**Kick-off: medical delivery hexacopter**

We are to design a six-rotor drone that carries a donor organ from one hospital roof to another, over city traffic. Our buyer is an integrator that sets up one route at a time. It ships the aircraft to the site, adds its own equipment and trains the crew. Plan for 12 aircraft a year.

**Payload**
- 6 kg, as an organ bag of up to 210 x 120 x 170 mm.
- The bag stays at 2 to 8 °C for 3 hours in 25 °C air. The hospitals supply 4 °C cold packs of 130 x 18 x 220 mm and 450 g.
- The crew takes the closed container indoors by itself, without tools.

**Flight**
- Take-off mass under 25 kg with payload, the limit of our operating category.
- Rating: 16 minutes' hover on 1.9 kW, at 15.5 kg ready to fly without payload.
- Loaded, it flies 1.5 km and can turn back at the far roof.
- No battery above 100 Wh, so that spares can travel on passenger flights. Batteries are changed by hand.

**Site**
- With rotors turning, it stays inside a 2 m landing circle. Standing, it fits under a 700 mm shelf.
- Stowed by hand, it passes a 900 mm door.
- It lands on flat roofs at up to 1.2 m/s, and works in drizzle and dew.

**Safety**
- One failed satellite receiver or inertial sensor must not end a flight.
- If lift or control is lost, it comes down slowly with its rotors stopped, even when the flight controller is dead.

**Site equipment**
- Navigation lights, a camera, a tracker and radio aerials go where each site needs them, without changes to the structure. They need 18 V and 1 A in all.

Processes and suppliers are open.

---

**Lift, and what 100 Wh allows**

At 25 kg the six rotors carry 245 N, or 41 N each. Hover power at a given thrust falls as the propeller grows, so I want the largest one that fits. With opposite motors 1,133 mm apart, 21-inch (533 mm) propellers pass each other with about 27 mm between the closest tip circles. A 22-inch one would leave about 1 mm. An 18-inch one would need about 21/18 x 1.9 = 2.2 kW, above the rating. The aircraft is then about 1.65 m across.

At 5,200 rpm each propeller gives 51 N for 1.3 N m. Hovering at 25 kg takes about 1.06 N m, against 1.2 N m rated and 1.8 N m peak for a 6010 outrunner. Full throttle is therefore for short bursts only. At 130 rpm per volt and 44.4 V the motor's free speed is 5,770 rpm, so it drives the propeller directly.

The rated hover takes 1,900 W x 0.27 h = 513 Wh. One large battery would break the 100 Wh limit, and five small ones hold only 500 Wh. Six packs of 22.2 V and 4.5 Ah hold 99.9 Wh each. I join them two in series and three in parallel. Full throttle draws 115 A, or 38 A a pack, close under each pack's 40 A fuse.

The packs slide in radially between the arms, each behind a thumb latch. Their live contacts are recessed, and the bay's socket floats to meet them.

**The box is the landing gear**

The container has to come off anyway. Separate legs would have to straddle a box that is 424 mm wide over its mounting ribs, and they would add mass. So the box hangs under the hub and stands on four rubber pads. The price is that every landing passes through it.

Four PA12 ribs, pegged and bonded to the tub, lead that load to two milled 7075 yokes. The yokes sit on two 12 x 2 mm tubes, which hang in four rubber bushes. Tapered feet under the yokes find funnels in the ribs, and four 5 mm ball lock pins hold the box in double shear. The ribs stand 155 mm apart at the tail and 140 mm at the nose, so the box fits only one way round.

Tub and lid are 1.6 mm polycarbonate, and the liners 1 mm PETG. All are drawn over plugs, which suits large drafted shells at 12 a year. Between them lies 40 mm of rigid polyurethane foam. Over roughly 0.53 m² and 21 K, at 0.025 W/mK, it leaks about 7 W. Two cold packs with about 180 kJ of latent heat could last some 7 hours, less what the lid joint and the lamp's wire groove let in. Four quarter-turn buttons with ramps press the lid on its gasket.

**Arms that thrust closes**

The arms must fold to pass the door. Swung sideways, they would meet the packs after about 50 degrees, when they are still too wide for the door. So they fold down, to about 540 mm across the rotors.

Each pivot lies 25 mm below the tube's axis. Thrust then presses the arm root against the bridge of its hinge bracket. The moment is 51 N x 403 mm = 20.5 N m, which puts about 530 N on the bridge, 39 mm above the pivot. The printed knob that locks the arm carries only its weight, and its inertia in a landing.

The tube is 7075, 28 mm across with a 1 mm wall. Where it leaves the root it bears 51 N x 355 mm / 553 mm³ = 33 MPa. Roots, brackets and motor mounts are milled from 6061. The hub is two 2 mm plates of 7075, 54 mm apart. Carbon laminate would be lighter, but this sheet takes pressed-in nuts and standoffs and bears equally in all directions. I pay for that in mass.

The rotors lean 3 degrees sideways in turn, each the way its reaction torque already turns the aircraft. At full thrust that adds 51 N x sin 3° x 0.567 m = 1.5 N m to the 1.3 N m, and so more than doubles the yaw moment.

**Motor and propeller**

An 8 mm shaft runs in two 688 bearings. The 51 N of thrust goes from the shaft's head to a circlip, and through the lower bearing into a ledge of the base. A 688 has a static rating of more than 500 N. Each blade pulls with about 1,000 N on a 4 mm shoulder in double shear, which is 1,000 / 25 = 40 MPa. The blades swing together by hand.

**When lift fails**

If one rotor stops and its opposite is throttled to keep the balance, four give about 201 N. Even at the rated 15.5 kg plus 6 kg of payload, the aircraft weighs 211 N. The stronger drive asked for below would bring the four to about 244 N, which leaves nothing for control at 25 kg, and no rotor helps when the flight controller is dead. So it needs a parachute.

Stacked over the avionics cover, launcher and canister would reach 709 mm. I set them side by side on a 4 mm bracket that reaches out over one battery, which brings the top to 592 mm. The launcher's 700 N recoil bends that bracket at the plate's edge with 700 x 44 / (70 x 4² / 6) = 165 MPa.

The launcher has its own battery and fall sensor. It must hold a stop line low for the motors to run. A gate behind the flight controller's processor cuts all six throttles when the line is released or broken. Four bridle legs go to the arms whose brackets carry the box, so the opening shock goes straight to them.

Three satellite receivers stand on folding masts, and there are three inertial sensors: two separate units and one on the controller board.

**Leads and site equipment**

Pack leads run through the hub's central well to a distribution board under the lower plate, where each arm has a 20 A fuse. A braided harness crosses each hinge with slack and runs inside the tube to a speed controller under the motor. Aerials and tracker sit on printed clamps in two halves, screwed together round the tube. With the screws loosened they slide along its free stretch. The camera and light strips are stuck on. All these leads stay outside the arms. Lights, camera and tracker are fed by an 18 V converter through a 1.5 A fuse.

**Building and servicing it**

Brackets go on the lower plate first, then the arms, still without their pod covers, because the battery bays hide the pivots. Bays, distribution board and leads follow, then the upper plate, knobs, avionics and parachute. The box mount is assembled as one frame and screwed up from below. Propellers are balanced on the bench and fitted near the end, before the packs. Covers, nylon bays and pack housings are printed from powder, as 12 aircraft a year don't repay moulds.

**Against the brief**

The model below lacks the stronger drive, the boards' coating and the stand asked for from here on. These, the open tests and the buyer's answer on hover time hold up its release.

- Payload room: met. The collar's opening is 236 x 140 mm, with 197 mm between cradle and lid pad, for a bag of 210 x 120 x 170 mm.
- 2 to 8 °C for 3 hours: to be tested.
- Container off without tools: met, with one plug and four pins. But the drone has to be lifted off it. With the launcher switched off, and so the motors too, two people can lift the drone by opposite arm roots, which loads them as thrust does. The ribs alone would give the fingers only 12 mm to hold the box by, so a webbing handle runs from rib to rib at each end. Its screws sit 205 mm up, above the middle of the load at about 155 mm, in lugs that leave the ribs' webs whole.
- Under 25 kg: to be weighed with the stronger drive. I estimate 18.1 kg with cold packs plus 6 kg now, so the drive must add less than 0.9 kg.
- 16 minutes on 1.9 kW at 15.5 kg: missed. The energy is there, but I estimate 17.2 kg without cold packs. At 18.1 kg I expect 16 x (15.5/18.1)^1.5 = 13 minutes. I see no cheap way to lose 1.7 kg, and the stronger drive may bring it close to 19 kg, so I ask the buyer: would 12 minutes on 2.6 kW do?
- 1.5 km and back, loaded: to be tested. I estimate 8 minutes' hover, and 3 km at 10 m/s takes 5.
- Batteries: met, at 99.9 Wh, changed by hand.
- 2 m circle and 700 mm shelf: met, at 1.65 m and 592 mm.
- 900 mm door: met, at about 540 mm with the box off.
- Landing at 1.2 m/s: to be tested. Rails and yokes are meant to spring back from 1.5 m/s; the printed ribs and knobs are my worry, and their peak loads and stresses must be worked out before the drop test.
- Drizzle and dew: to be tested. The pods are open for cooling, so their boards rely on a coating, which isn't in the model yet and must be specified.
- One failed receiver or sensor: three of each are fitted; the switch-over is to be tested.
- Slow descent with rotors stopped: to be tested.
- Site equipment: met. The 1 A asked for and the box lamp's 3 W / 18 V = 0.17 A make 1.17 A, under the 1.5 A fuse, and a clamp comes off with two screws and goes on any arm. A closed ring would only slide along its tube, and moving it to another arm would mean drilling out a motor mount's rivet.

Full thrust is only 1.23 times the weight at 25 kg, where gusts call for at least 1.5, so this reserve is missed. Faster-wound motors must give 51 x 1.5 / 1.23 = 62 N each, and at about 51 A a pack the speed controllers, fuses, pack switches, contacts and leads must grow with them, within the mass left. Which windings and which controllers do that is still to be worked out.

Some weak spots stay open. There is one flight controller and one 5 V supply, and losing either ends under the parachute. The brief allows that, but only once the slow descent is proven. The parachute's canopy and launcher pull the centre of mass about 8 mm to one side, which asks at most 41 N x 2 x 8 / 560 = 1.2 N more of a rotor there. The arms fold fully only with the box off, and then hang lower than the yokes' feet, so the folded aircraft needs a stand, which is missed. One must come with each aircraft, standing between the arms and pinned to the yokes like the box. How high it has to be, with the blades tied up or hanging, and how wide its feet can stand are still to be worked out.

design.py (build123d, millimetres) builds the pieces and their assembly, and ends with product, the parts list, where each made piece names the folder of its shop programs. Its other words: bodies: what moves as one, the first standing still; joins: how the copies of a body hold; joints: a tree, each at 0 in the pose drawn; stops: copies that meet at the end of a range; followers: pushed along until they touch; cables: drawn only; order: each copy with the way it comes from, and how far; show: about six seconds of the product at work; limbs: a latch, tab or flap that bends as part of its piece; carries: the load of its use; yearly: how many are made in a year; spec: the ratings, loads, sizes and flows of such a product; drives: what moves each axis; tools: tool points with their payload; balances: it walks, flies, swims or balances; harnesses: wires and cables with their ends, holds and runs, cut to length. Part 1 of 4:

FILE: design.py
"""Organ delivery hexacopter: six folding arms, six radial batteries, and an insulated box in place of legs."""

import functools
import math

from build123d import *


WHEELBASE = 1133
ARM_ANGLES = [30 + 60 * k for k in range(6)]
BAY_ANGLES = [60 * k for k in range(6)]
SPINS = [1, -1, 1, -1, 1, -1]  # 1 is anticlockwise from above
RED_ARMS = (2, 3)  # the nose
ROTOR_PHASES = [70, 105, 80, 110, 75, 100]
M3_CLEAR, M3, M3_PITCH = 3.4, 3, 0.5
PILOT_29, PILOT_22 = 2.3, 1.75  # for 2.9 and 2.2 tapping screws
PRESS_NUT_HOLE = 4.2
M4_CLEAR = 4.3
LEAD_IN, PRINT_PLAY = 0.4, 0.25  # the play is for each side of a printed fit
WIDE_LEAD_IN = 0.8  # where tubes, rails and arm roots enter
BOARD_T = 1.6
PACK_VOLTS, BUS_VOLTS = 22.2, 44.4
TOP_RPM = 5200  # 51 N of thrust for 1.3 N m and 19 A

# Hub plates
PLATE_T, LOWER_Z, HUB_GAP = 2, 370, 54
DECK_Z = LOWER_Z + PLATE_T
UPPER_Z = DECK_Z + HUB_GAP
TOP_Z = UPPER_Z + PLATE_T
LOWER_LOBE, UPPER_LOBE, LOBE_HALF = 167, 159, 29
PLATE_EDGE, PLATE_EDGE_HALF, PLATE_CORNER = 146, 45, 5
PLATE_CHAMFER = 0.3  # round the rim, on both faces
WELL_D = 106
GROMMET_R, GROMMET_HOLE, GROMMET_BORE, GROMMET_OD, GROMMET_LIP = 116, 16, 12, 21, 2
TIE_R, TIE_GAP, TIE_HOLE = 90, 10, 4
DECK_TIES = [(52, 38), (52, -38), (-46, -45)]  # for the receivers' leads
LINK_HOLE = 22

# Arm hinge and lock
PIVOT_R, PIVOT_Z, PIVOT_D = 175, 11, 6
ARM_RISE = 9
ARM_FOLD = 90 + ARM_RISE
BRACKET_IN, BRACKET_W, BRACKET_GAP, BRACKET_FLOOR, BRACKET_BRIDGE = 136, 46, 34, 6, 8
EAR_R, BRACKET_CORNER = 9, 5.5
BRACKET_WINDOW = (150, 25, 15, 26)  # middle and size
BRACKET_TOP_HOLES = [(r, s * 19.8) for r in (141, 155) for s in (1, -1)]
RAIL_FIX_R, HANGER_SPAN = 155, 28
BRACKET_FLOOR_HOLES = [(RAIL_FIX_R + HANGER_SPAN / 2 * math.cos(math.radians(a)), HANGER_SPAN / 2 * math.sin(math.radians(a))) for a in (60, 240, 120, 300)]
BRACKET_DOWELS, DOWEL_D, DOWEL_SEAT, DOWEL_HOLE = [(141, 0), (163, 0)], 3, 2.98, 3.05  # pressed in the bracket, free in the plate
ROOT_W, ROOT_BACK, ROOT_END, ROOT_HEEL, ROOT_BELLY, ROOT_FORK = 33.8, 7, 48, 10, 8, 22
ROOT_FLOOR, ROOT_FORK_CORNER = 3, 6.5
TUBE_Z = 25  # tube axis above the pivot
TAB_T, TAB_W, TAB_TOP, SHOULDER_END, SHOULDER_TOP = 4, 8, 53, 3, 45
ROOT_RIVETS, RIVET_HOLE = (18, 36), 3.1
KNOB_R, KNOB_HUB, KNOB_NOSE, KNOB_TAIL, KNOB_TURN = 146, 15, 24, 14, 110
KNOB_NOSE_W, KNOB_TAIL_W, KNOB_LIFT, KNOB_H = 21, 8, 2.2, 17
KNOB_BODY = 15  # over the groove it carries the arm in a landing
KNOB_GROOVE, KNOB_RAMP = (13, 19.8, 7.6), (7.5, 1.2)  # inner and outer radius, roof; where the lead-in starts, and how far it opens
KNOB_LEAN, KNOB_BLEND = 17, 0.8  # the lip leans with the tab's edges, which bear on it up to its root
KNOB_SHOULDER, KNOB_SPRING = 12, 2
PEG_R, PEG_D, PEG_ARC, PEG_SLOT = 10.5, 3, 24, 4  # the slot has more play than the knob's bore, so the screw carries the arm
DETENT_R, DETENT_SEAT, DETENT_LAND, DETENT_RAMP = 10, 2.6, 2.6, 30
PLUNGER_D, PLUNGER_L, PLUNGER_BALL, PLUNGER_STROKE, PLUNGER_HOLE = 5, 12, 3, 0.9, 5.5
BALL_IN = PLUNGER_STROKE - DETENT_SEAT / 2 + PLUNGER_BALL * (math.sqrt(0.5) - 0.5)  # seated in the shut knob

# Arm tube and motor pod
TUBE_D, TUBE_WALL, SOCKET_BORE = 28, 1, 28.1
CANT = 3
POD_D, POD_WALL, POD_TOP, POD_BOTTOM, POD_DECK = 71, 2.5, 14, -11, 3
ARM_L = round((WHEELBASE / 2 - PIVOT_R + (TUBE_Z + POD_TOP) * math.sin(math.radians(ARM_RISE))) / math.cos(math.radians(ARM_RISE)), 1)
SOCKET_D, SOCKET_MOUTH, SOCKET_FLOOR, SOCKET_BACK, NECK_BORE, NECK_BLEND = 33, -70, -44, -40, 16, 5.2
NECK_BUSH = (14, 12, 22, 1)  # bore, length, flange and its thickness
LUG_W, LUG_BOTTOM, LUG_END, LUG_BLEND, SLIT_W, SLIT_END = 16, -22.5, -58, 4.5, 2, -49
PINCH_AT, POD_RIVET = (-64, -18.5), -52
TUBE_START, TUBE_END = ROOT_FLOOR - ROOT_BACK, ARM_L + SOCKET_FLOOR
POD_BOSS_R, POD_BOSS_D, POD_BOSS_BLEND, POD_THREAD = 28, 7, 3.5, 8
POD_COVER_H, POD_COVER_WALL = 8, 1.5
ESC_D, ESC_Z = 64, POD_BOTTOM
ESC_SUPPLY_AT, ESC_SIGNAL_AT, PHASE_X, PHASE_PITCH, POD_LED_X = (-14, 0), (-21, 0), 22.5, 7.8, 28.6
LENS_W, LENS_TOP, LENS_D, LENS_PROUD, LENS_ROUND = 12, 3, 10, 2.5, 2
LENS_BACK, LENS_Z = POD_D / 2 - POD_WALL - 0.5, (POD_BOTTOM + LENS_TOP) / 2
PRISM_W, PRISM_L, PRISM_ZS, PRISM_SLOPE = 6, 4.5, (LENS_Z - 2, LENS_Z + 3), 4  # it turns the LEDs' light outward
VENT_R, VENT_W, VENT_ARC = 23.5, 8, 44

# Motor, 6010 size
MOTOR_D, MOTOR_PCD, MOTOR_PILOT = 67, 32, 20
BASE_D, BASE_T, BASE_SPIGOT, BASE_SHOULDER_D, BASE_TOP = 66, 5, 2, 25, 21
BEARING_BORE, BEARING_D, BEARING_W, BEARING_RING, BEARING_STEP, BEARING_BALL = 8, 16, 5, 10.6, 14, 2  # bearing 688, clearance C3
BEARING_SEAT, FLOATING_SEAT, JOURNAL = BEARING_D - 0.014, BEARING_D + 0.01, BEARING_BORE + 0.004  # N7 below, H7 above, and k5
BEARING_SPRING = (12.8, 15.6, 0.9)  # under the upper outer ring, which slides; it takes up 0.2 either way
SPRING_Z = BASE_TOP - BEARING_W - BEARING_SPRING[2]
STATOR_D, STATOR_BORE, STATOR_Z, STATOR_H, STATOR_SLOTS, COIL_OUT = 60, 22, 9, 10, 24, 2
RING_BORE, RING_Z, RING_TOP, MAGNETS, AIR_GAP = 64.6, 6, 24, 28, 0.4
BELL_DISC, BELL_TOP, BELL_HUB_D, BELL_VENTS, BELL_VENT_D, BELL_VENT_R = 25.5, 28, 26, 8, 10, 22
SHAFT_HEAD_D, SHAFT_HEAD_H, SHAFT_END, SHAFT_PRESS = 12, 2, -3, 0.025
THRUST_WASHER_T, CLIP_GROOVE_D, CLIP_GROOVE_W, CLIP_T = 0.5, 7.6, 0.9, 0.8  # DIN 471, 8 mm shaft
CLIP_Z = -THRUST_WASHER_T - CLIP_T
SLIP = 0.02  # a side, off each pilot and bonded seat
BASE_TUBE_R, BASE_PILOT_R, BELL_SPIGOT_R, SHAFT_HEAD_R = (d / 2 - SLIP for d in (STATOR_BORE, MOTOR_PILOT, RING_BORE, SHAFT_HEAD_D))
BELL_BOSS_R, BELL_UNDER = 5.2, BASE_TOP + 1

# Folding propeller, 21 x 7 inch
PROP_D, PROP_PITCH, BLADE_PIVOT = 533, 178, 22
BLADE_ROOT_R, BLADE_ROOT_T, BLADE_HOLE, BLADE_WASHER_T = 11, 4.5, 4, 0.25
BLADE_PIN, BLADE_SHOULDER, BLADE_TAKE_UP, BLADE_NUT_WELL = 4, 12, 0.5, 10
BLADE_ROWS = [(BLADE_ROOT_R, 2 * BLADE_ROOT_R, BLADE_ROOT_T, 0), (17, 22.6, 4.5, 0.03), (26, 26.5, 4.5, 0.2), (38, 37, 4.4, 0.6), (54, 48, 4.3, 0.92), (74, 51, 4.1, 1), (104, 48, 3.7, 1), (138, 42, 3.2, 1),
              (172, 35, 2.7, 1), (204, 28, 2.2, 1), (228, 22, 1.8, 1), (PROP_D / 2 - BLADE_PIVOT, 13, 1.5, 1)]  # from the pivot, chord, thickness, share of the pitch
BLADE_EDGE, BLADE_AXIS, BLADE_STEPS = 0.5, 0.4, [0, 0.04, 0.12, 0.25, 0.42, 0.6, 0.8, 1]
PROP_FLOOR, PROP_CAP_T, PROP_BAR_W, PROP_HUB_D, PROP_SCREW_R, PROP_BLEND = 8, 3, 16, 28, 9.5, 5
PROP_GAP, PROP_BOSS, PROP_CAP_HOLE = BLADE_ROOT_T + 2 * BLADE_WASHER_T, BLADE_PIVOT - BLADE_ROOT_R - 0.2, 10
PROP_TOP = PROP_FLOOR + PROP_GAP + PROP_CAP_T
BLADE_SEAT = PROP_TOP - BLADE_SHOULDER  # the shoulder reaches into the hub, and takes the blade's 1000 N in double shear
BLADE_NUT_Z = BLADE_SEAT - BLADE_TAKE_UP  # the nut stays short of the shoulder, and clamps the root with about 400 N

# Battery and bay
BAY_Z = DECK_Z + HUB_GAP / 2
PACK_W, PACK_H, PACK_IN, PACK_WALL, PACK_PLAY = 67, 45, 77, 1.5, 0.4
BAY_IN, BAY_MOUTH, BAY_WALL, BAY_BLOCK = 74, 186, 1.8, 168
BAY_W, BAY_H = PACK_W + 2 * (PACK_PLAY + BAY_WALL), PACK_H + 2 * (PACK_PLAY + BAY_WALL)
BAY_SCREWS, BAY_BOSS_D, BAY_BOSS_H = [(u, s * 39) for u in (138, 100) for s in (1, -1)], 7.5, 11
HEAD_W, HEAD_H, HEAD_FACE, HEAD_WALL, HEAD_CORNER, FLANGE_T = 108, 48, 204, 1.8, 4, 2
CONTACT_Y, CONTACT_W, CONTACT_H, CONTACT_PITCH, CONTACT_DEPTH = 44, 10, 30, 20, 9
CONTACT_NOSE, CONTACT_BLADE, CONTACT_PLAY = 1.2, 6, 0.1  # the housings line each other up before the contacts meet
SHROUD_W, SHROUD_H, SHROUD_BACK, SHROUD_FLOAT, SHROUD_BARB = 12.4, 32.4, BAY_BLOCK + 2, 0.5, 0.7
LATCH_W, LATCH_TIP, LATCH_ROOT, LATCH_CATCH, LATCH_BARB, LATCH_TURN = 14, 172.5, 201, 178, 2.2, 6
CELLS = (99, 62, 40)
MONITOR, MONITOR_X, MONITOR_HOLES = (94, 40), 194, [(x, y) for x in (-38, 35) for y in (16.5, -16.5)]  # a driver passes beside the cells
MONITOR_Y = 2
CELL_LEADS, BALANCE_AT, DATA_PITCH = [(22, 12), (-8, -12)], (-21, -4), 2.5
BUTTON_Y, BUTTON_D, GAUGE_YS = 20, 13, (-24, -15, -6, 3)
FASCIA_X, TONGUE_ROOT, BUTTON_TURN, BUTTON_SINK = 201.2, 5, 3, 1.5
HEAD_PANEL, HEAD_SEAM = (80, 34), 0.4

# Distribution board and its cover
PDB_D, PDB_FIX_R, STANDOFF_H = 134, 60, 6
PDB_Z = DECK_Z - STANDOFF_H - BOARD_T
TERMINAL_AT, ARM_SIGNAL_AT, PACK_INLET_R, SMALL_PLUG_R, PMU_OUTLET_AT, BOX_OUTLET_AT = (58, 0), (50, 13), 35, 46, (28, 0), (57, -13)
BELLY_AF, BELLY_H, BELLY_WALL, BELLY_NOTCH = 141, 24, 1.6, (40, 17)
BELLY_GROOVE, BELLY_PORT = (62, 30, 9, 0.6), (36, 7, 12)  # radius and size

# Top cover and avionics
COVER_WALL, COVER_SKIRT, COVER_H = 1.6, 12, 45
COVER_FOOT = [(100, 26), (52, 92), (-8, 92), (-52, 52)]
COVER_ROOF = [(66, 20), (40, 50), (-10, 50), (-45, 22)]
NOSE_FOOT, NOSE_SKIRT = [(-20, 66), (-72, 60), (-120, 38)], 24
NOSE_ROOF = [(-20, 20, 44), (-44, 20, 44), (-112, 20, 30)]
COVER_SCREWS, COVER_WELL_D, COVER_WELL_FLOOR = [(x, s * y) for x, y in ((40, 80), (-73, 42)) for s in (1, -1)], 7, 4
FC_CASE, FC_WALL, FC_BOARD, FC_BOARD_Z = (64, 42, 20), 1.5, (60, 38), 4
FC_HOLES = [(x, y) for x in (26, -26) for y in (15, -15)]
FC_PORT_XS, FC_PORT_W = (-14, 0, 14), 10.5
TRAY_PEGS, TRAY_PEG_D, TRAY_FRAME = [(28, 0), (-28, 0)], 3.2, (1.5, 2, 0.15)  # the frames' wall, height and play
IMU, IMU_AT = (34, 26.5, 20), (2, 58)
PMU, PMU_X = (34, 51, 13.5), 75
RADIO, RADIO_X = (48, 68, 21), -80
PMU_HOLE, RADIO_HOLES, LEAD_HOLE = (63, 0), [(-64, 12), (-64, -12)], 14

# Satellite masts
MASTS = [(100, 55, 0), (100, -55, 180), (-135, 0, 180)]  # x, y, and the turn that sets the way it folds
MAST_PIVOT, MAST_TOP, MAST_FOLD = 32, 585, 90
FOOT_W, FOOT_T, FOOT_BASE, FOOT_SCREW, FOOT_SLIT = 16, 12, 4, 10, 1.2
TONGUE_T, TONGUE_R, KNUCKLE_D, KNUCKLE_TOP = 6, 6, 10, 28
ROD_D, ROD_FROM, ROD_SEAT = 5, 11, 5.2
DISH_D, DISH_T, DISH_NECK, PUCK_D, PUCK_H = 64, 2, 14, 61, 13
PUCK_LEAD, PUCK_LEAD_HOLE = 8.5, 5
DISH_Z = MAST_TOP - TOP_Z - MAST_PIVOT - PUCK_H - DISH_T
ROD_PIN, ROD_PIN_L, ROD_PIN_AT = 1.5, 8, 6  # a cross pin at each end keeps the compass's heading
ROD_PIN_ZS = (ROD_FROM + ROD_PIN_AT, DISH_Z - ROD_PIN_AT)

# Parachute
CHUTE_BAY, CHUTE_R, CHUTE_D, CHUTE_H, CHUTE_WALL, CHUTE_FLOOR = 2, 190, 86, 158, 1.5, 4
CHUTE_PLATE_T, CHUTE_EAR_R, CHUTE_TONGUE = 4, 49, (100, 70)  # the tongue's inner end and width
CHUTE_SCREWS = [(u, s * 26) for u in (107, 136) for s in (1, -1)]
LAUNCHER, LAUNCHER_U, LAUNCHER_FOOT, NOZZLE_D, NOZZLE_Z, NOZZLE_L = (44, 44, 72), 124, 2, 10, 12, 10
LATTICE_HOLE, LATTICE_ROUND, LATTICE_ZS = 11, 16, range(43, 128, 14)
CHUTE_COLLAR, CHUTE_BEAD, CAP_SKIRT, CAP_WALL, CAP_TOP, CAP_SLITS = 10, 0.9, 14, 1, 2, 12
CAP_CATCH, CAP_TAB = 0.5, (10, 16)
BRIDLE_D, BRIDLE_NOTCH = 4, (19, 21)

# Equipment on the arms: arm, and distance from its pivot
AERIALS, CAMERA, TRACKER, STRIP_ARMS = [(1, 170), (4, 170)], (3, 131), (5, 166), (0, 3)
CLAMP_D, CLAMP_W, CLAMP_PAD, CLAMP_EAR, CLAMP_SEAT, CLAMP_SLIT, CLAMP_KEY = 34, 16, 22, 20, 4.5, 3, 10
STRIP_FROM, STRIP_TO, STRIP_T, STRIP_ARC = 54, 200, 2, 110
STRIP_TIES, TUBE_TIES = [(1, 66), (1, 108), (1, 154), (1, 190), (0, 190)], (100, 148)  # strip and distance; distances on the tracker's arm

# Box mount
RAIL_X, RAIL_Y = RAIL_FIX_R * math.cos(math.radians(30)), RAIL_FIX_R / 2
RAIL_Z, RAIL_D, RAIL_WALL, RAIL_L = 350, 12, 2, 288  # rails and yokes spring back from a landing at 1.5 m/s
HANGER_T, HANGER_BASE, HANGER_BASE_T, HANGER_STEM, HANGER_EYE = 10, 35, 4, 14, 21
YOKE_T, YOKE_BOSS, YOKE_LEG, YOKE_BAR, YOKE_CORNER, YOKE_BORE = 17, 16, (46, 52), 5, 3.2, 12.05
YOKE_OUT = RAIL_X - HANGER_T / 2 - GROMMET_LIP
PIN_X, PIN_D, PIN_HOLE, PIN_GRIP, PIN_TIP = 198, 5, 5.1, 20, 6
PIN_BALL, PIN_OVER_BALLS, PIN_HEAD_D, PIN_HEAD_H = 1.6, 5.6, 14, 15
PIN_BALL_Z, PIN_BALL_SINK = -PIN_GRIP - PIN_BALL / 2, 0.4  # the balls sink when the button is pressed
FORK_GAP, FORK_CHEEKS, FORK_ENDS = 7, (9.5, 3.2), (209, 205)  # inner and outer cheek
SEAT_Z = RAIL_Z - YOKE_T / 2
STAND_X, STAND_D, STAND_TIP, STAND_L, STAND_NECK, STAND_THREAD = 204, 8, 4, 22, 5, 9  # the yokes' feet find the ribs, and carry the airframe when the box is off
STAND_IN = (FORK_GAP + FORK_CHEEKS[0]) / 2
RIB_YS = (RAIL_Y, 70)  # tail and nose; the nose pair stands closer, so that the box fits one way only

# Box
BOX_Z, BOX_HALF, BOX_DRAFT, BOX_CORNER, BOX_EDGE, SKIN = 6, 168, 2.6, 20, 12, 1.6
FLOOR_CROSS, FLOOR_STEP = (88, 154), 4  # the floor steps down between the pads
RIM_Z, LID_Z, LID_TOP, LID_HALF, LID_DRAFT, LID_EDGE = 316.5, 296, 333, 184, 3, 10
FOAM_T, FOAM_STEP, FOAM_TOP, FOAM_REBATE, FOAM_GROOVE, FOAM_PLAY = 40, 13, 304, 19, 22, 0.3
LINER_PLAY = 0.8  # the liner is bonded at rim and floor, and its walls stand clear of the faced panels
LINER_T, LINER_CORNER, LINER_BLEND, LINER_FLANGE, LID_FLANGE, RIM_BOND = 1, 25, 3, 181.8, 182.6, 0.15
GASKET_T, GASKET_GAP, GASKET_HALF, GASKET_W, GASKET_CORNER = 6, 4.4, 150, 6, 35  # squeezed 27% by 100 N, beside the liner's wall, which backs it
PLUG_HALF = 132
PAD_W, PAD_AT, PAD_CORNER = 70, 130, 16
RIB_T, RIB_BAND, RIB_BAND_T, RIB_FROM, RIB_TO, RIB_PROUD = 6, 24, 2, 14, 290, 12
RIB_KNEE, RIB_BACK, RIB_HEAD, RIB_TOP, RIB_TAPER = 262, 188, 210, 360, (2, 5)
RIB_PEG_D, RIB_PEG_ZS = 4, (40, 260)  # up the wall
SADDLE_W, SADDLE_END, SADDLE_FUNNEL = 17, 212, 2.5
HANDLE_W, HANDLE_T, HANDLE_X, HANDLE_Z, HANDLE_OUT, HANDLE_BEND, HANDLE_LUG = 20, 1.5, 194, 205, 226, 12, 8  # above the middle of the load, and below the box's plug
TURN_X, TURN_W, TURN_L, TURN_TAIL, TURN_T, TURN_WASHER_T = 197, 12, 31, 13, 4, 0.8
LEDGE_T = 8  # the button's bolt passes right through its lock nut
TURN_RAMP, TURN_RAMP_ANGLE, TURN_RAMP_FROM = 2, 30, 8  # it draws the lid down
LAMP_Z, LAMP_D, LAMP_L, LAMP_BORE, LAMP_FLOOR, LAMP_SPIGOT = 171, 36, 27, 30, 5, 14
LAMP_LENS, LAMP_WAY = (32, 3), 10
BOX_PLUG_Z, BOX_PLUG_OUT, BOX_PLUG_L, BOX_SOCKET_W = 218, 10, 30, 18
COLD_PACK, COLD_Y, CRADLE = (130, 18, 220), 92, (222, 20)
COLLAR_Z, COLLAR_WINDOW, LID_PAD = 180, (236, 140), (222, 25)
LINER_THINNING = 0.25  # forming thins the lid liner's floor, on which the pad is stuck

# Nets of the plugs, from pin 1
PACK_NETS = [("GND", "MID"), ("MID", "VBUS")]  # even bays, odd bays
CELL_NETS = [*(f"TAP{i}" for i in range(7)), "B-", "TS1"]  # the taps, and the thermistor between the cells
LINK_NETS = ["TELEMETRY", "PWM1", "PWM2", "PACK_RX", "PACK_TX", "GND", "PWM3", "PWM4", "PWM5", "PWM6"]
SUPPLY_NETS = ["+5V", "+5V", None, None, "GND", "GND"]  # Dronecode power port, without its two analogue lines
RADIO_NETS = ["PORT2", "RADIO_TX", "RADIO_RX", "GND", None]  # the fifth pin keeps this lead out of the CAN ports
STOP_NETS = ["STOP", "FIRE", "GND"]
OUTLET_BAYS = (1, 4, 3, 0)  # the 18 V outlets of both strips, the camera and the tracker

X, Y, Z = (1, 0, 0), (0, 1, 0), (0, 0, 1)
BACK, LEFT, DOWN = (-1, 0, 0), (0, -1, 0), (0, 0, -1)
CUT = Mode.SUBTRACT


def polar(r, angle):
    return r * math.cos(math.radians(angle)), r * math.sin(math.radians(angle))


def tan(angle):
    return math.tan(math.radians(angle))


def can_nets(port, bus):
    return [f"PORT{port}", f"CAN{bus}_H", f"CAN{bus}_L", "GND"]


def both(half):
    return -half, half


def block(xs, ys, zs, mode=Mode.ADD, r=0, about=Axis.Z):
    """A block between limits, with the edges along one axis rounded."""
    (x0, x1), (y0, y1), (z0, z1) = sorted(xs), sorted(ys), sorted(zs)
    solid = Solid.make_box(x1 - x0, y1 - y0, z1 - z0, Plane((x0, y0, z0)))
    add(solid.fillet(r, solid.edges().filter_by(about)) if r else solid, mode=mode)


def rod(d, start, way, length, mode=Mode.ADD):
    add(Solid.make_cylinder(d / 2, abs(length), Plane(start, z_dir=Vector(way) * length)), mode=mode)


def hole(d, start, way, depth):
    rod(d, start, way, depth, CUT)


def lead_in(d, mouth, way, size=LEAD_IN):
    add(Solid.make_cone(d / 2 + size, 0, d / 2 + size, Plane(mouth, z_dir=way)), mode=CUT)


def peg(d, at, length):
    """A locating peg with a chamfered tip, down the z of its place."""
    solid = Solid.make_cylinder(d / 2, length, Plane.XY.offset(-length))
    add(at * solid.chamfer(LEAD_IN, None, [solid.edges().sort_by(Axis.Z)[0]]))


def outline(points, radius=0):
    """A flat face through corners, rounded by one radius or by one each."""
    with BuildSketch() as sketch:
        with BuildLine():
            FilletPolyline(*points, radius=radius, close=True) if radius else Polyline(*points, close=True)
        make_face()
    face = sketch.face()
    return face if face.normal_at().Z > 0 else -face


def prism(face, limits, way=Z, mode=Mode.ADD):
    """Extrudes a face drawn in (y, z), (x, z) or (x, y) between two limits along X, Y or Z."""
    plane = {X: Plane.YZ.offset(limits[0]), Y: Plane.XZ.offset(-limits[0]), Z: Plane.XY.offset(limits[0])}[way]
    extrude(plane * face, amount=limits[1] - limits[0], dir=way, mode=mode)


def turned(profile, mode=Mode.ADD):
    revolve(Plane.XZ * outline(profile), Axis.Z, mode=mode)


def square(half, corner):
    with BuildSketch() as sketch:
        RectangleRounded(2 * half, 2 * half, corner)
    return sketch.face()


def arc_slot(r, middle, arc, width):
    with BuildSketch() as sketch:
        SlotArc(Edge.make_three_point_arc(*(polar(r, middle + s * arc / 2) for s in (-1, 0, 1))), width)
    return sketch.face()


def round_hub(points, angles):
    """Points given along one spoke, repeated at other angles."""
    return [tuple(Vector(*p).rotate(Axis.Z, a))[:2] for a in angles for p in points]


# ---- Hub

def plate_outline(lobe):
    corners = []
    for bay, arm in zip(BAY_ANGLES, ARM_ANGLES):
        corners += round_hub([(PLATE_EDGE, y) for y in both(PLATE_EDGE_HALF)], [bay]) + round_hub([(lobe, y) for y in both(LOBE_HALF)], [arm])
    return outline(corners, PLATE_CORNER)


MAST_SCREWS = [(x, y + s) for x, y, _ in MASTS for s in both(FOOT_SCREW)]
PRESS_NUTS = COVER_SCREWS + MAST_SCREWS + round_hub(CHUTE_SCREWS, [BAY_ANGLES[CHUTE_BAY]])
PDB_HOLES = round_hub([(PDB_FIX_R, 0)], BAY_ANGLES)
LOWER_HOLES = {M3_CLEAR: round_hub(BRACKET_FLOOR_HOLES, ARM_ANGLES) + round_hub(BAY_SCREWS, BAY_ANGLES), TIE_HOLE: round_hub([(TIE_R, y) for y in both(TIE_GAP / 2)], ARM_ANGLES),
               DOWEL_HOLE: round_hub(BRACKET_DOWELS, ARM_ANGLES), PRESS_NUT_HOLE: PDB_HOLES, GROMMET_HOLE: round_hub([(GROMMET_R, 0)], ARM_ANGLES), WELL_D: [(0, 0)]}
UPPER_HOLES = {M3_CLEAR: round_hub(BRACKET_TOP_HOLES, ARM_ANGLES) + round_hub(BAY_SCREWS[:2], BAY_ANGLES) + TRAY_PEGS, PRESS_NUT_HOLE: PRESS_NUTS,
               TIE_HOLE: [(x, y + s) for x, y in DECK_TIES for s in both(TIE_GAP / 2)], PIVOT_D + 0.2: round_hub([(KNOB_R, 0)], ARM_ANGLES),
               LEAD_HOLE: [PMU_HOLE, *RADIO_HOLES], LINK_HOLE: [(0, 0)]}


def knob_slots():
    """The ends of a curved slot stop each knob, shut and open; its plunger stands in a notch."""
    stop = arc_slot(PEG_R, 180 + KNOB_TURN / 2, KNOB_TURN + PEG_ARC - math.degrees((PEG_SLOT - PEG_D) / PEG_R), PEG_SLOT)
    with BuildSketch() as notch:
        SlotCenterPoint((UPPER_LOBE - KNOB_R, 0), (DETENT_R, 0), PLUNGER_HOLE)
    return [Rot(0, 0, a) * Pos(KNOB_R, 0) * slot for a in ARM_ANGLES for slot in (stop, notch.face())]


def drill_plate(holes):
    for d, places in holes.items():
        with Locations(*places):
            Cylinder(d / 2, 4 * PLATE_T, mode=CUT)


def make_lower_plate():
    with BuildPart() as plate:
        prism(plate_outline(LOWER_LOBE), (0, PLATE_T))
        chamfer(plate.edges().filter_by(Plane.XY), PLATE_CHAMFER)
        drill_plate(LOWER_HOLES)
    return plate.part


def make_upper_plate():
    with BuildPart() as plate:
        prism(plate_outline(UPPER_LOBE), (0, PLATE_T))
        chamfer(plate.edges().filter_by(Plane.XY), PLATE_CHAMFER)
        drill_plate(UPPER_HOLES)
        for slot in knob_slots():
            prism(slot, (0, PLATE_T), mode=CUT)
    return plate.part


def bracket_side():
    """The leaning front face is the stop that carries the thrust."""
    front = lambda z: PIVOT_R - ROOT_BACK / math.cos(math.radians(ARM_RISE)) - (z - PIVOT_Z) * tan(ARM_RISE)
    ear = lambda angle: Vector(PIVOT_R, PIVOT_Z) + polar(EAR_R, angle)
    neck = PIVOT_Z + 16
    with BuildSketch() as side:
        with BuildLine():
            Polyline(ear(60), (front(neck), neck), (front(HUB_GAP), HUB_GAP), (BRACKET_IN, HUB_GAP), (BRACKET_IN, 0), (PIVOT_R - ROOT_BACK, 0), ear(-75))
            ThreePointArc(ear(-75), ear(0), ear(60))
        make_face()
        fillet(side.vertices().sort_by_distance((front(neck), neck, 0))[0], 2 * BRACKET_CORNER)
    return side.face()


def make_hinge_bracket():
    x, z, wide, high = BRACKET_WINDOW
    tip, mouth = PIVOT_R + EAR_R, BRACKET_GAP / 2 + WIDE_LEAD_IN
    with BuildPart() as bracket:
        prism(bracket_side(), both(BRACKET_W / 2), Y)
        block((BRACKET_IN, PIVOT_R + EAR_R), both(BRACKET_GAP / 2), (BRACKET_FLOOR, HUB_GAP - BRACKET_BRIDGE), CUT, BRACKET_CORNER, Axis.X)
        block((PIVOT_R - ROOT_BACK, PIVOT_R + EAR_R), both(BRACKET_GAP / 2), (0, HUB_GAP / 2), CUT)
        block((x - wide / 2, x + wide / 2), both(BRACKET_W), (z - high / 2, z + high / 2), CUT, BRACKET_CORNER, Axis.Y)
        hole(PIVOT_D, (PIVOT_R, 0, PIVOT_Z), Y, -BRACKET_W)  # for an ISO 7379 shoulder
        hole(5, (PIVOT_R, 0, PIVOT_Z), Y, BRACKET_W)
        lead_in(PIVOT_D, (PIVOT_R, -BRACKET_W / 2, PIVOT_Z), Y)
        prism(outline([(tip, mouth), (tip, -mouth), (tip - 2, 2 - mouth), (tip - 2, mouth - 2)]), (0, HUB_GAP), mode=CUT)  # leads the root between the ears
        hole(5, (KNOB_R, 0, HUB_GAP), Z, -BRACKET_BRIDGE)
        hole(PLUNGER_D, (KNOB_R + DETENT_R, 0, HUB_GAP), Z, -BRACKET_BRIDGE)
        hole(PLUNGER_HOLE, (KNOB_R + DETENT_R, 0, 0), Z, BRACKET_FLOOR)  # for the plunger and its driver
        for at in BRACKET_DOWELS:
            hole(DOWEL_SEAT, (*at, 0), Z, BRACKET_FLOOR)
        for at in BRACKET_TOP_HOLES:
            hole(M3, (*at, HUB_GAP), Z, -BRACKET_BRIDGE)
            hole(M3 - M3_PITCH, (*at, HUB_GAP), Z, -BRACKET_BRIDGE - 2)
        for at in BRACKET_FLOOR_HOLES:
            hole(M3, (*at, 0), Z, 2 * BRACKET_FLOOR)
    return bracket.part


def root_side():
    back = ROOT_BACK
    with BuildSketch() as side:
        with BuildLine():
            Polyline((ROOT_END - 2, ROOT_BELLY), (ROOT_END, ROOT_BELLY), (ROOT_END, TAB_TOP), (-back, TAB_TOP), (-back, 0))
            ThreePointArc((-back, 0), polar(back, 225), (0, -back))
            Line((0, -back), (ROOT_HEEL, -back))
            RadiusArc((ROOT_HEEL, -back), (ROOT_END - 2, ROOT_BELLY), 60)
        make_face()
    return side.face()


def root_section(top=0):
    """Across the tube: round above and square below, rising to the tab as far as top."""
    with BuildSketch() as section:
        with Locations((0, TUBE_Z)):
            Circle(ROOT_W / 2)
            Rectangle(ROOT_W, TUBE_Z + ROOT_BACK, align=(Align.CENTER, Align.MAX))
        if top:
            y, z = polar(ROOT_W / 2, 28)
            add(outline([(y, TUBE_Z + z), (TAB_W / 2, TAB_TOP), (-TAB_W / 2, TAB_TOP), (-y, TUBE_Z + z)]))
            with Locations((0, top)):
                Rectangle(ROOT_W, TAB_TOP, align=(Align.CENTER, Align.MIN), mode=CUT)
    return section.face()


def make_arm_root():
    with BuildPart() as root:
        prism(root_section(TAB_TOP), (-ROOT_BACK, TAB_T - ROOT_BACK), X)
        prism(root_section(SHOULDER_TOP), (TAB_T - ROOT_BACK, SHOULDER_END), X)
        prism(root_section(), (SHOULDER_END, ROOT_END), X)
        prism(root_side(), both(ROOT_W), Y, Mode.INTERSECT)
        block((-ROOT_BACK, ROOT_END), both(ROOT_FORK / 2), (-ROOT_END, ROOT_BELLY), CUT, ROOT_FORK_CORNER, Axis.X)
        hole(SOCKET_BORE, (TUBE_START, 0, TUBE_Z), X, ROOT_END - TUBE_START)
        hole(GROMMET_HOLE, (-ROOT_BACK, 0, TUBE_Z), X, ROOT_FLOOR)
        lead_in(SOCKET_BORE, (ROOT_END, 0, TUBE_Z), BACK, WIDE_LEAD_IN)
        hole(PIVOT_D, (0, -ROOT_W, 0), Y, 2 * ROOT_W)
        lead_in(PIVOT_D, (0, -ROOT_W / 2, 0), Y)
        for x in ROOT_RIVETS:
            hole(RIVET_HOLE, (x, -ROOT_W, TUBE_Z), Y, 2 * ROOT_W)
    return root.part


def make_lock_knob():
    (inner, outer, roof), (start, opening) = KNOB_GROOVE, KNOB_RAMP
    lip, lean = math.sqrt(outer ** 2 - start ** 2), (roof - KNOB_LIFT) * tan(KNOB_LEAN)
    with BuildPart() as knob:
        prism(outline([(-KNOB_TAIL, -KNOB_TAIL_W / 2), (KNOB_NOSE, -KNOB_NOSE_W / 2), (KNOB_NOSE, KNOB_NOSE_W / 2), (-KNOB_TAIL, KNOB_TAIL_W / 2)], 2.5), (KNOB_LIFT, KNOB_BODY))
        chamfer(knob.edges().group_by(Axis.Z)[-1], 1)
        block((1.5 - KNOB_TAIL, KNOB_NOSE - 1.5), both(3), (KNOB_BODY, KNOB_H), r=1.5)
        rod(KNOB_HUB, (0, 0, 0), Z, KNOB_H)
        prism(arc_slot(PEG_R, 180, PEG_ARC, PEG_D), (0.3 - PLATE_T, KNOB_LIFT))
        prism(outline([(DETENT_LAND, KNOB_LIFT), (DETENT_LAND, 0), (-DETENT_LAND, 0), (-DETENT_LAND - KNOB_LIFT / tan(DETENT_RAMP), KNOB_LIFT)]), (0, inner), X)  # the plunger's cam
        lead_in(0, (DETENT_R, 0, 0), Z, DETENT_SEAT / 2)
        with BuildPart(mode=CUT):
            turned([(inner, 0), (outer, 0), (outer, KNOB_LIFT), (outer - lean, roof), (inner, roof)])
            block((-outer, 0), both(outer), (0, roof), CUT)
        for s in (1, -1):
            edge, up = s * KNOB_NOSE_W / 2, Vector(0, 0, roof - KNOB_LIFT) - Vector(lip, s * start) * lean / outer
            extrude(Pos(0, 0, KNOB_LIFT) * outline([(lip, s * start), (lip + opening, edge), (inner, edge)]), amount=up.length, dir=up, mode=CUT)  # lead-in for the tab
        fillet([edge for edge in knob.edges().filter_by_position(Axis.Z, roof - 0.1, roof + 0.1).filter_by(Plane.XY) if edge.is_interior], KNOB_BLEND)
        for xs in ((8.5, 14), (15.2, 20.7), (-11.3, -8.5)):
            block(xs, both(1.8), (KNOB_H - 1, KNOB_H), CUT, 0.8)
        hole(PIVOT_D + 2 * PRINT_PLAY, (0, 0, 0), Z, KNOB_H)
        hole(11, (0, 0, KNOB_SHOULDER - PLATE_T - KNOB_SPRING), Z, KNOB_H)
    return knob.part


# ---- Arms

def tube_rivets(spin):
    """Place and outward way of each rivet hole; the outer one sets the motor's cant."""
    cant = math.radians(spin * CANT)
    return [(x, (0, s, 0)) for x in ROOT_RIVETS for s in (1, -1)] + [(ARM_L + POD_RIVET, (0, -math.sin(cant), math.cos(cant)))]


def arm_tube(spin):
    with BuildPart() as tube:
        rod(TUBE_D, (TUBE_START, 0, 0), X, TUBE_END - TUBE_START)
        hole(TUBE_D - 2 * TUBE_WALL, (TUBE_START, 0, 0), X, TUBE_END - TUBE_START)
        for x, way in tube_rivets(spin):
            hole(RIVET_HOLE, (x, 0, 0), way, TUBE_D)
    return tube.part


def make_arm_tube_ccw():
    return arm_tube(1)


def make_arm_tube_cw():
    return arm_tube(-1)


POD_BOSSES = [polar(POD_BOSS_R, a) for a in (45, 225, 135, 315)]
MOTOR_HOLES = [polar(MOTOR_PCD / 2, a) for a in (45, 135, 225, 315)]


def motor_vents():
    return [arc_slot(VENT_R, a, VENT_ARC, VENT_W) for a in (0, 90, 180, 270)]


def pod_plan():
    with BuildSketch() as plan:
        Circle(POD_D / 2)
        Rectangle(-SOCKET_MOUTH, SOCKET_D, align=(Align.MAX, Align.CENTER))
        fillet(plan.vertices().filter_by_position(Axis.X, SOCKET_BACK, 0), NECK_BLEND)
    return plan.face()


def pod_room():
    with BuildSketch() as room:
        Circle(POD_D / 2 - POD_WALL)
        with PolarLocations(POD_BOSS_R + POD_BOSS_D, 4, 45):
            SlotCenterToCenter(2 * POD_BOSS_D, POD_BOSS_D, mode=CUT)
        fillet([v for v in room.vertices() if math.hypot(v.X, v.Y) > POD_BOSS_R + 4 and abs(v.Y) > 1], POD_BOSS_BLEND)
    return room.face()


def socket_section():
    with BuildSketch() as section:
        Circle(SOCKET_D / 2)
        Rectangle(LUG_W, -LUG_BOTTOM, align=(Align.CENTER, Align.MAX))
        fillet(section.vertices().filter_by_position(Axis.Y, LUG_BOTTOM + 1, -1), LUG_BLEND)
    return section.face()


def make_motor_mount():
    with BuildPart() as mount:
        prism(pod_plan(), (POD_BOTTOM, POD_TOP))
        block((SOCKET_MOUTH, SOCKET_BACK), both(POD_D), both(POD_D), CUT)
        prism(socket_section(), (SOCKET_MOUTH, SOCKET_BACK), X)
        block((LUG_END, SOCKET_BACK), both(POD_D), (LUG_BOTTOM, -SOCKET_D / 2), CUT)
        prism(pod_room(), (POD_BOTTOM, POD_TOP - POD_DECK), mode=CUT)
        hole(POD_D - 2 * POD_WALL, (0, 0, POD_BOTTOM), Z, BOARD_T)
        block((POD_BOSS_R, POD_D), both(LENS_W / 2), (POD_BOTTOM, LENS_TOP), CUT)
        hole(SOCKET_BORE, (SOCKET_MOUTH, 0, 0), X, SOCKET_FLOOR - SOCKET_MOUTH)
        lead_in(SOCKET_BORE, (SOCKET_MOUTH, 0, 0), X, WIDE_LEAD_IN)
        hole(NECK_BORE, (SOCKET_FLOOR, 0, 0), X, 20)
        block((SOCKET_MOUTH, SLIT_END), both(SLIT_W / 2), (LUG_BOTTOM, 0), CUT)
        hole(SLIT_W, (SLIT_END, 0, 0), Z, LUG_BOTTOM)
        hole(M3_CLEAR, (PINCH_AT[0], 0, PINCH_AT[1]), Y, -LUG_W)
        hole(M3, (PINCH_AT[0], 0, PINCH_AT[1]), Y, LUG_W)
        hole(RIVET_HOLE, (POD_RIVET, 0, 0), Z, SOCKET_D)
        hole(MOTOR_PILOT, (0, 0, 0), Z, POD_TOP)
        for at in MOTOR_HOLES:
            hole(M3_CLEAR, (*at, 0), Z, POD_TOP)
        for at in POD_BOSSES:
            hole(M3, (*at, ESC_Z + BOARD_T), Z, POD_THREAD)
            hole(M3 - M3_PITCH, (*at, ESC_Z + BOARD_T), Z, POD_THREAD + 2)
        for vent in motor_vents():
            prism(vent, (POD_TOP - POD_DECK, POD_TOP), mode=CUT)
    return mount.part


def make_pod_cover():
    r, wall, low = POD_D / 2, POD_COVER_WALL, -POD_COVER_H
    with BuildPart() as cover:
        revolve(Plane.XZ * outline([(0, low), (r - 1, low), (r, 0), (r - wall, 0), (r - 1 - wall, low + wall), (0, low + wall)], [0, 4.5, 0, 0, 3, 0]), Axis.Z)
        for at in POD_BOSSES[2:]:
            rod(9, (*at, low + 1), Z, -low - 2)
            rod(6.5, (*at, -1), Z, 1)
            hole(M3_CLEAR, (*at, 0), Z, low)
            hole(6.4, (*at, -4), Z, low)
        for y in range(-15, 16, 5):
            block(both(13), (y - 1, y + 1), (low, 0), CUT, 0.9)
    return cover.part


def make_pod_lens():
    (low, high), tip = PRISM_ZS, LENS_BACK - PRISM_L
    with BuildPart() as lens:
        rod(LENS_D, (POD_D / 2, 0, LENS_Z), X, LENS_PROUD)
        fillet(lens.edges().sort_by(Axis.X)[-1], LENS_ROUND)
        block((LENS_BACK, POD_D / 2), both(LENS_W / 2 - PRINT_PLAY), (POD_BOTTOM, LENS_TOP))
        prism(outline([(LENS_BACK, low), (LENS_BACK, high), (tip + PRISM_SLOPE, high), (tip, high - PRISM_SLOPE), (tip, low)]), both(PRISM_W / 2), Y)
    return lens.part


def bare_board(face, holes):
    with BuildPart() as board:
        prism(face, (0, BOARD_T))
        drill_plate(holes)
    return board.part


def make_speed_controller():
    wires = [(PHASE_X, k * PHASE_PITCH) for k in (-1, 0, 1)] + [(ESC_SUPPLY_AT[0], y) for y in both(3)]
    return bare_board(Circle(ESC_D / 2).face(), {3.2: POD_BOSSES, 2.15: wires})


def make_motor_base():
    seat, upper, step, tube, pilot, c = BEARING_SEAT / 2, FLOATING_SEAT / 2, BEARING_STEP / 2, BASE_TUBE_R, BASE_PILOT_R, LEAD_IN
    with BuildPart() as base:
        turned([(seat + c, -BASE_SPIGOT), (pilot - c, -BASE_SPIGOT), (pilot, c - BASE_SPIGOT), (pilot, 0), (BASE_D / 2, 0), (BASE_D / 2, BASE_T), (BASE_SHOULDER_D / 2, BASE_T),
                (BASE_SHOULDER_D / 2, STATOR_Z), (tube, STATOR_Z), (tube, BASE_TOP - c), (tube - c, BASE_TOP), (upper + c, BASE_TOP), (upper, BASE_TOP - c),
                (upper, SPRING_Z), (step, SPRING_Z), (step, BEARING_W), (seat, BEARING_W), (seat, c - BASE_SPIGOT)])
        for at in MOTOR_HOLES:
            hole(M3, (*at, 0), Z, BASE_T)
        for vent in motor_vents():
            prism(vent, (0, BASE_T), mode=CUT)
    return base.part


BELL_VENT_HOLES = [polar(BELL_VENT_R, 360 * k / BELL_VENTS) for k in range(BELL_VENTS)]
PROP_SCREWS = [(0, y) for y in both(PROP_SCREW_R)]
BLADE_PIVOTS = [(BLADE_PIVOT, 0), (-BLADE_PIVOT, 0)]


def make_motor_bell():
    bore, spigot, r, under = (BEARING_BORE - SHAFT_PRESS) / 2, BELL_SPIGOT_R, MOTOR_D / 2, BELL_UNDER
    with BuildPart() as bell:
        turned([(bore, BASE_TOP), (BELL_BOSS_R, BASE_TOP), (BELL_BOSS_R, under), (spigot - LEAD_IN, under), (spigot, under + LEAD_IN), (spigot, RING_TOP), (r, RING_TOP),
                (r, BELL_DISC - 1), (r - 1, BELL_DISC), (BELL_HUB_D / 2, BELL_DISC), (BELL_HUB_D / 2, BELL_TOP), (bore + LEAD_IN, BELL_TOP), (bore, BELL_TOP - LEAD_IN)])
        for at in BELL_VENT_HOLES:
            hole(BELL_VENT_D, (*at, 0), Z, BELL_TOP)
        for at in PROP_SCREWS:
            hole(M3, (*at, 0), Z, BELL_TOP)
    return bell.part


def make_motor_shaft():
    r, head, top, groove, c = JOURNAL / 2, SHAFT_HEAD_R, BELL_TOP + SHAFT_HEAD_H, CLIP_Z, LEAD_IN
    with BuildPart() as shaft:
        turned([(0, SHAFT_END), (r - c, SHAFT_END), (r, SHAFT_END + c), (r, groove), (CLIP_GROOVE_D / 2, groove), (CLIP_GROOVE_D / 2, groove + CLIP_GROOVE_W), (r, groove + CLIP_GROOVE_W),
                (r, BELL_TOP - CLIP_GROOVE_W), (CLIP_GROOVE_D / 2, BELL_TOP - CLIP_GROOVE_W), (CLIP_GROOVE_D / 2, BELL_TOP),  # relief for the grinding wheel
                (head, BELL_TOP), (head, top - c), (head - c, top), (0, top)])
    return shaft.part


def prop_plan():
    with BuildSketch() as plan:
        SlotCenterToCenter(2 * BLADE_PIVOT, PROP_BAR_W)
        Circle(PROP_HUB_D / 2)
        fillet(plan.vertices().filter_by_position(Axis.X, *both(PROP_HUB_D / 2)), PROP_BLEND)
    return plan.face()


def make_blade_hub():
    top = PROP_FLOOR + PROP_GAP
    with BuildPart() as hub:
        prism(prop_plan(), (0, top))
        for x, y in BLADE_PIVOTS:
            block((math.copysign(PROP_BOSS, x), 2 * x), both(PROP_HUB_D), (PROP_FLOOR, top), CUT)  # the boss between stops the folded blades
            hole(BLADE_PIN, (x, y, 0), Z, top)
            lead_in(BLADE_PIN, (x, y, PROP_FLOOR), DOWN)
            hole(BLADE_NUT_WELL, (x, y, 0), Z, BLADE_NUT_Z)
        hole(SHAFT_HEAD_D, (0, 0, 0), Z, top)
        for at in PROP_SCREWS:
            hole(M3_CLEAR, (*at, 0), Z, top)
    return hub.part


def make_blade_cap():
    with BuildPart() as cap:
        prism(prop_plan(), (0, PROP_CAP_T))
        for d, places in ((BLADE_PIN, BLADE_PIVOTS), (M3_CLEAR, PROP_SCREWS), (PROP_CAP_HOLE, [(0, 0)])):
            for at in places:
                hole(d, (*at, 0), Z, PROP_CAP_T)
        for at in BLADE_PIVOTS:
            lead_in(BLADE_PIN, (*at, PROP_CAP_T), DOWN)
    return cap.part


def make_accessory_clamp():
    with BuildPart() as clamp:
        rod(CLAMP_D, (-CLAMP_W / 2, 0, 0), X, CLAMP_W)
        block(both(CLAMP_W / 2), both(CLAMP_W / 2), (-CLAMP_PAD, 0))
        block(both(5), both(CLAMP_EAR + 4), (CLAMP_SEAT - 13, 0), r=3)
        hole(TUBE_D, (-CLAMP_W, 0, 0), X, 2 * CLAMP_W)
        block(both(CLAMP_W), both(CLAMP_D), (-CLAMP_SLIT / 2, CLAMP_D), CUT)
        for y in both(CLAMP_EAR):
            hole(PILOT_29, (0, y, 0), DOWN, CLAMP_D)
        block(both(CLAMP_KEY / 2 + PRINT_PLAY), both(CLAMP_KEY / 2 + PRINT_PLAY), (-CLAMP_PAD, 5 - CLAMP_PAD), CUT)
    return clamp.part


def make_clamp_cap():
    """The upper half, so that a clamp goes on any arm."""
    with BuildPart() as cap:
        rod(CLAMP_D, (-CLAMP_W / 2, 0, 0), X, CLAMP_W)
        block(both(5), both(CLAMP_EAR + 4), (0, CLAMP_SEAT), r=3)
        hole(TUBE_D, (-CLAMP_W, 0, 0), X, 2 * CLAMP_W)
        block(both(CLAMP_W), both(CLAMP_D), (-CLAMP_D, CLAMP_SLIT / 2), CUT)
        for y in both(CLAMP_EAR):
            hole(3.2, (0, y, 0), Z, CLAMP_SEAT)
    return cap.part


# ---- Batteries

def make_battery_bay():
    w, h, top, bore = BAY_W / 2, BAY_H / 2, HUB_GAP / 2, (PACK_W / 2 + PACK_PLAY, PACK_H / 2 + PACK_PLAY)
    latch = -HEAD_W / 2 - PACK_PLAY
    with BuildPart() as bay:
        block((BAY_IN, BAY_MOUTH), both(w), both(h), r=3, about=Axis.X)
        block((BAY_BLOCK, BAY_MOUTH), (latch - BAY_WALL, HEAD_W / 2), both(h), r=3, about=Axis.X)
        for x in range(PLATE_EDGE + 2, BAY_MOUTH, 7):
            block((x, x + 1.6), both(w - 3), both(top))
        for y, start in ((w - 3.8, BAY_IN), (14, PLATE_EDGE + 2)):
            for s in (1, -1):
                block((start, BAY_MOUTH - 0.4), (s * y - 0.8, s * y + 0.8), both(top))
        for side, places in ((-1, BAY_SCREWS), (1, BAY_SCREWS[:2])):
            for x, y in places:
                block((x - BAY_BOSS_D / 2, x + BAY_BOSS_D / 2), (math.copysign(w - 6, y), y + math.copysign(BAY_BOSS_D / 2, y)), (side * top, side * (top - BAY_BOSS_H)), r=3)
                hole(PILOT_29, (x, y, side * top), Z, -side * BAY_BOSS_H)
        block((BAY_IN + BAY_WALL, BAY_MOUTH), both(bore[0]), both(bore[1]), CUT, 1.5, Axis.X)
        chamfer(bay.faces().sort_by(Axis.X)[-1].inner_wires()[0].edges(), 0.8)
        block((BAY_IN, BAY_BLOCK), both(w - 10), both(h - 10), CUT, 4, Axis.X)
        block((SHROUD_BACK, BAY_MOUTH), [CONTACT_Y + y for y in both(SHROUD_W / 2 + SHROUD_FLOAT)], both(SHROUD_H / 2 + SHROUD_FLOAT), CUT)
        block((BAY_BLOCK, BAY_MOUTH), [CONTACT_Y + y for y in both(CONTACT_W / 2)], both(CONTACT_H / 2), CUT)
        block((BAY_BLOCK, BAY_MOUTH), (latch, -w), both(h - BAY_WALL), CUT, 1.5, Axis.X)
        block((LATCH_TIP - 1, LATCH_CATCH + 2 * PRINT_PLAY), (latch - BAY_WALL, latch), both(LATCH_W / 2 + 1), CUT)
    return bay.part


def make_pack_case():
    with BuildPart() as case:
        block((PACK_IN, BAY_MOUTH), both(PACK_W / 2), both(PACK_H / 2), r=2.5, about=Axis.X)
        chamfer(case.edges().group_by(Axis.X)[0], 1)
        block((BAY_MOUTH, BAY_MOUTH + FLANGE_T), both(HEAD_W / 2), both(HEAD_H / 2), r=HEAD_CORNER, about=Axis.X)
        for inset, mode in ((HEAD_WALL + PRINT_PLAY, Mode.ADD), (HEAD_WALL + PRINT_PLAY + 1, CUT)):  # the lip that locates the head
            block((BAY_MOUTH + FLANGE_T, BAY_MOUTH + 2 * FLANGE_T), both(HEAD_W / 2 - inset), both(HEAD_H / 2 - inset), mode, HEAD_CORNER - inset, Axis.X)
        block((PACK_IN + PACK_WALL, HEAD_FACE), both(PACK_W / 2 - PACK_WALL), both(PACK_H / 2 - PACK_WALL), CUT, 1, Axis.X)
        block((BAY_MOUTH, HEAD_FACE), (CONTACT_Y - CONTACT_W / 2 - 0.3, CONTACT_Y + CONTACT_W / 2 + 0.3), both(CONTACT_H / 2 + 0.3), CUT)
        block((BAY_MOUTH, HEAD_FACE), (-HEAD_W, 4 - HEAD_W / 2), both(LATCH_W / 2 + 1), CUT)
    return case.part

def make_pack_head():
    back, inside, side = BAY_MOUTH + FLANGE_T, HEAD_FACE - HEAD_WALL, -HEAD_W / 2
    with BuildPart() as head:
        block((back, HEAD_FACE), both(HEAD_W / 2), both(HEAD_H / 2), r=HEAD_CORNER, about=Axis.X)
        chamfer(head.edges().group_by(Axis.X)[-1], 1.5)
        block((back, inside), both(HEAD_W / 2 - HEAD_WALL), both(HEAD_H / 2 - HEAD_WALL), CUT, HEAD_CORNER - HEAD_WALL, Axis.X)
        block((back, LATCH_ROOT), (side, side + HEAD_WALL), both(LATCH_W / 2 + 1), CUT)
        prism(outline([(LATCH_ROOT, side), (LATCH_ROOT, side + HEAD_WALL), (LATCH_TIP, side + HEAD_WALL), (LATCH_TIP, side), (LATCH_CATCH - 0.8, side - LATCH_BARB),
                       (LATCH_CATCH, side - LATCH_BARB), (LATCH_CATCH, side)]), both(LATCH_W / 2))
        for x in (back, back + 2.5, back + 5):
            block((x, x + 1.2), (side - 1, side), both(LATCH_W / 2))  # thumb grip
        for y, z in MONITOR_HOLES:
            rod(5, (inside, y, z), X, MONITOR_X + BOARD_T - inside)
            hole(PILOT_22, (inside, y, z), X, MONITOR_X - inside)
        hole(BUTTON_D + 0.6, (inside, BUTTON_Y, 0), X, HEAD_WALL)
        hole(BUTTON_D + 4, (HEAD_FACE, BUTTON_Y, 0), X, -0.5)
        for y in GAUGE_YS:
            block((inside, HEAD_FACE), (y - 1 - PRINT_PLAY, y + 1 + PRINT_PLAY), both(5 + PRINT_PLAY), CUT)
        for y in range(-4, 25, 4):
            block((MONITOR_X - 2, LATCH_ROOT - 1), (y - 0.8, y + 0.8), (-HEAD_H, 0), CUT)  # vents and drains, on the underside only
        with BuildSketch(Plane.YZ.offset(HEAD_FACE)):  # the seam round the lamps and the button
            RectangleRounded(*HEAD_PANEL, 3)
            RectangleRounded(*(size - 4 * HEAD_SEAM for size in HEAD_PANEL), 3 - 2 * HEAD_SEAM, mode=CUT)
        extrude(amount=-HEAD_SEAM, mode=CUT)
    return head.part


def make_pack_fascia():
    """Light guides of the charge lamps, and the button on a springy tongue, sunk below the hand that seats the pack."""
    inside = HEAD_FACE - HEAD_WALL
    with BuildPart() as fascia:
        block((FASCIA_X, inside), (GAUGE_YS[0] - 4, TONGUE_ROOT), both(7))
        for y in GAUGE_YS:
            block((inside - 4, HEAD_FACE), (y - 1, y + 1), both(5))
        block((FASCIA_X, inside - 0.2), (TONGUE_ROOT, BUTTON_Y), both(3))
        rod(BUTTON_D, (FASCIA_X, BUTTON_Y, 0), X, HEAD_FACE - BUTTON_SINK - FASCIA_X)
    return fascia.part


def make_pack_monitor():
    return bare_board((Pos(MONITOR_Y, 0) * RectangleRounded(*MONITOR, 2)).face(), {2.4: MONITOR_HOLES, 2.85: CELL_LEADS, 3: [(CONTACT_Y, y) for y in both(CONTACT_PITCH / 2)]})


def make_distribution_board():
    return bare_board(Circle(PDB_D / 2).face(), {3.2: PDB_HOLES})


def hexagon(across, corner):
    return outline([polar(across / math.sqrt(3), a) for a in BAY_ANGLES], corner)


def make_lower_cover():
    low, board = -BELLY_H, PDB_Z - LOWER_Z
    with BuildPart() as cover:
        prism(hexagon(BELLY_AF, 8), (low, 0))
        chamfer(cover.edges().group_by(Axis.Z)[0], 1.5)
        prism(hexagon(BELLY_AF - 2 * BELLY_WALL, 8 - BELLY_WALL), (low + BELLY_WALL, 0), mode=CUT)
        prism(hexagon(56 + 2 * BELLY_WALL, 4), (low, low + 2 + BELLY_WALL))
        prism(hexagon(56, 3), (low, low + 2), mode=CUT)
        with Locations((0, 0, -BELLY_NOTCH[1] / 2)), PolarLocations(BELLY_AF / 2, 6, ARM_ANGLES[0]):
            Box(4 * BELLY_WALL, *BELLY_NOTCH, mode=CUT)
        for at in PDB_HOLES[1::2]:
            rod(9.5, (*at, low), Z, board - low - 1)
            rod(6.5, (*at, board), Z, -1)
            hole(M3_CLEAR, (*at, low), Z, BELLY_H)
            hole(6.5, (*at, low), Z, board - low - 3)
        with BuildSketch(Plane.XY.offset(low)), PolarLocations(BELLY_GROOVE[0], 6):
            SlotOverall(*BELLY_GROOVE[1:3])
        extrude(amount=BELLY_GROOVE[3], mode=CUT)
        with Locations((0, 0, low)), PolarLocations(BELLY_PORT[0], 2, 90):
            Box(*BELLY_PORT[1:], 4 * BELLY_WALL, mode=CUT)
    return cover.part


# ---- Avionics

def cover_body(inset, mode):
    """Two faceted lumps, dome and nose; an inset gives the room inside."""
    def ring(points, z):
        corners = [(p[0], p[1]) for p in points] + [(p[0], -p[1]) for p in reversed(points)]
        wire = Wire.make_polygon(corners)
        moved = [Vector(v) for v in (wire.offset_2d(-inset, Kind.INTERSECTION) if inset else wire).vertices()]
        return [(v.X, v.Y, z) for v in moved]
    drop = inset / 2
    dome = ring(COVER_FOOT, -inset) + ring(COVER_FOOT, COVER_SKIRT - drop) + [(x, s * y, COVER_H - 1.3 * inset) for x, y in COVER_ROOF for s in (1, -1)]
    nose = ring(NOSE_FOOT, -inset) + ring(NOSE_FOOT, NOSE_SKIRT - drop) + [(x, s * y, z - 1.2 * inset) for x, y, z in NOSE_ROOF for s in (1, -1)]
    with BuildPart() as body:
        ConvexPolyhedron(dome)
        ConvexPolyhedron(nose)
    add(body.part, mode=mode)


COVER_NOTCHES = [(78, 54, 35), (78, -54, -35), (-92, -50, 245), (-30, 71, 130)]  # cable exits: place and heading
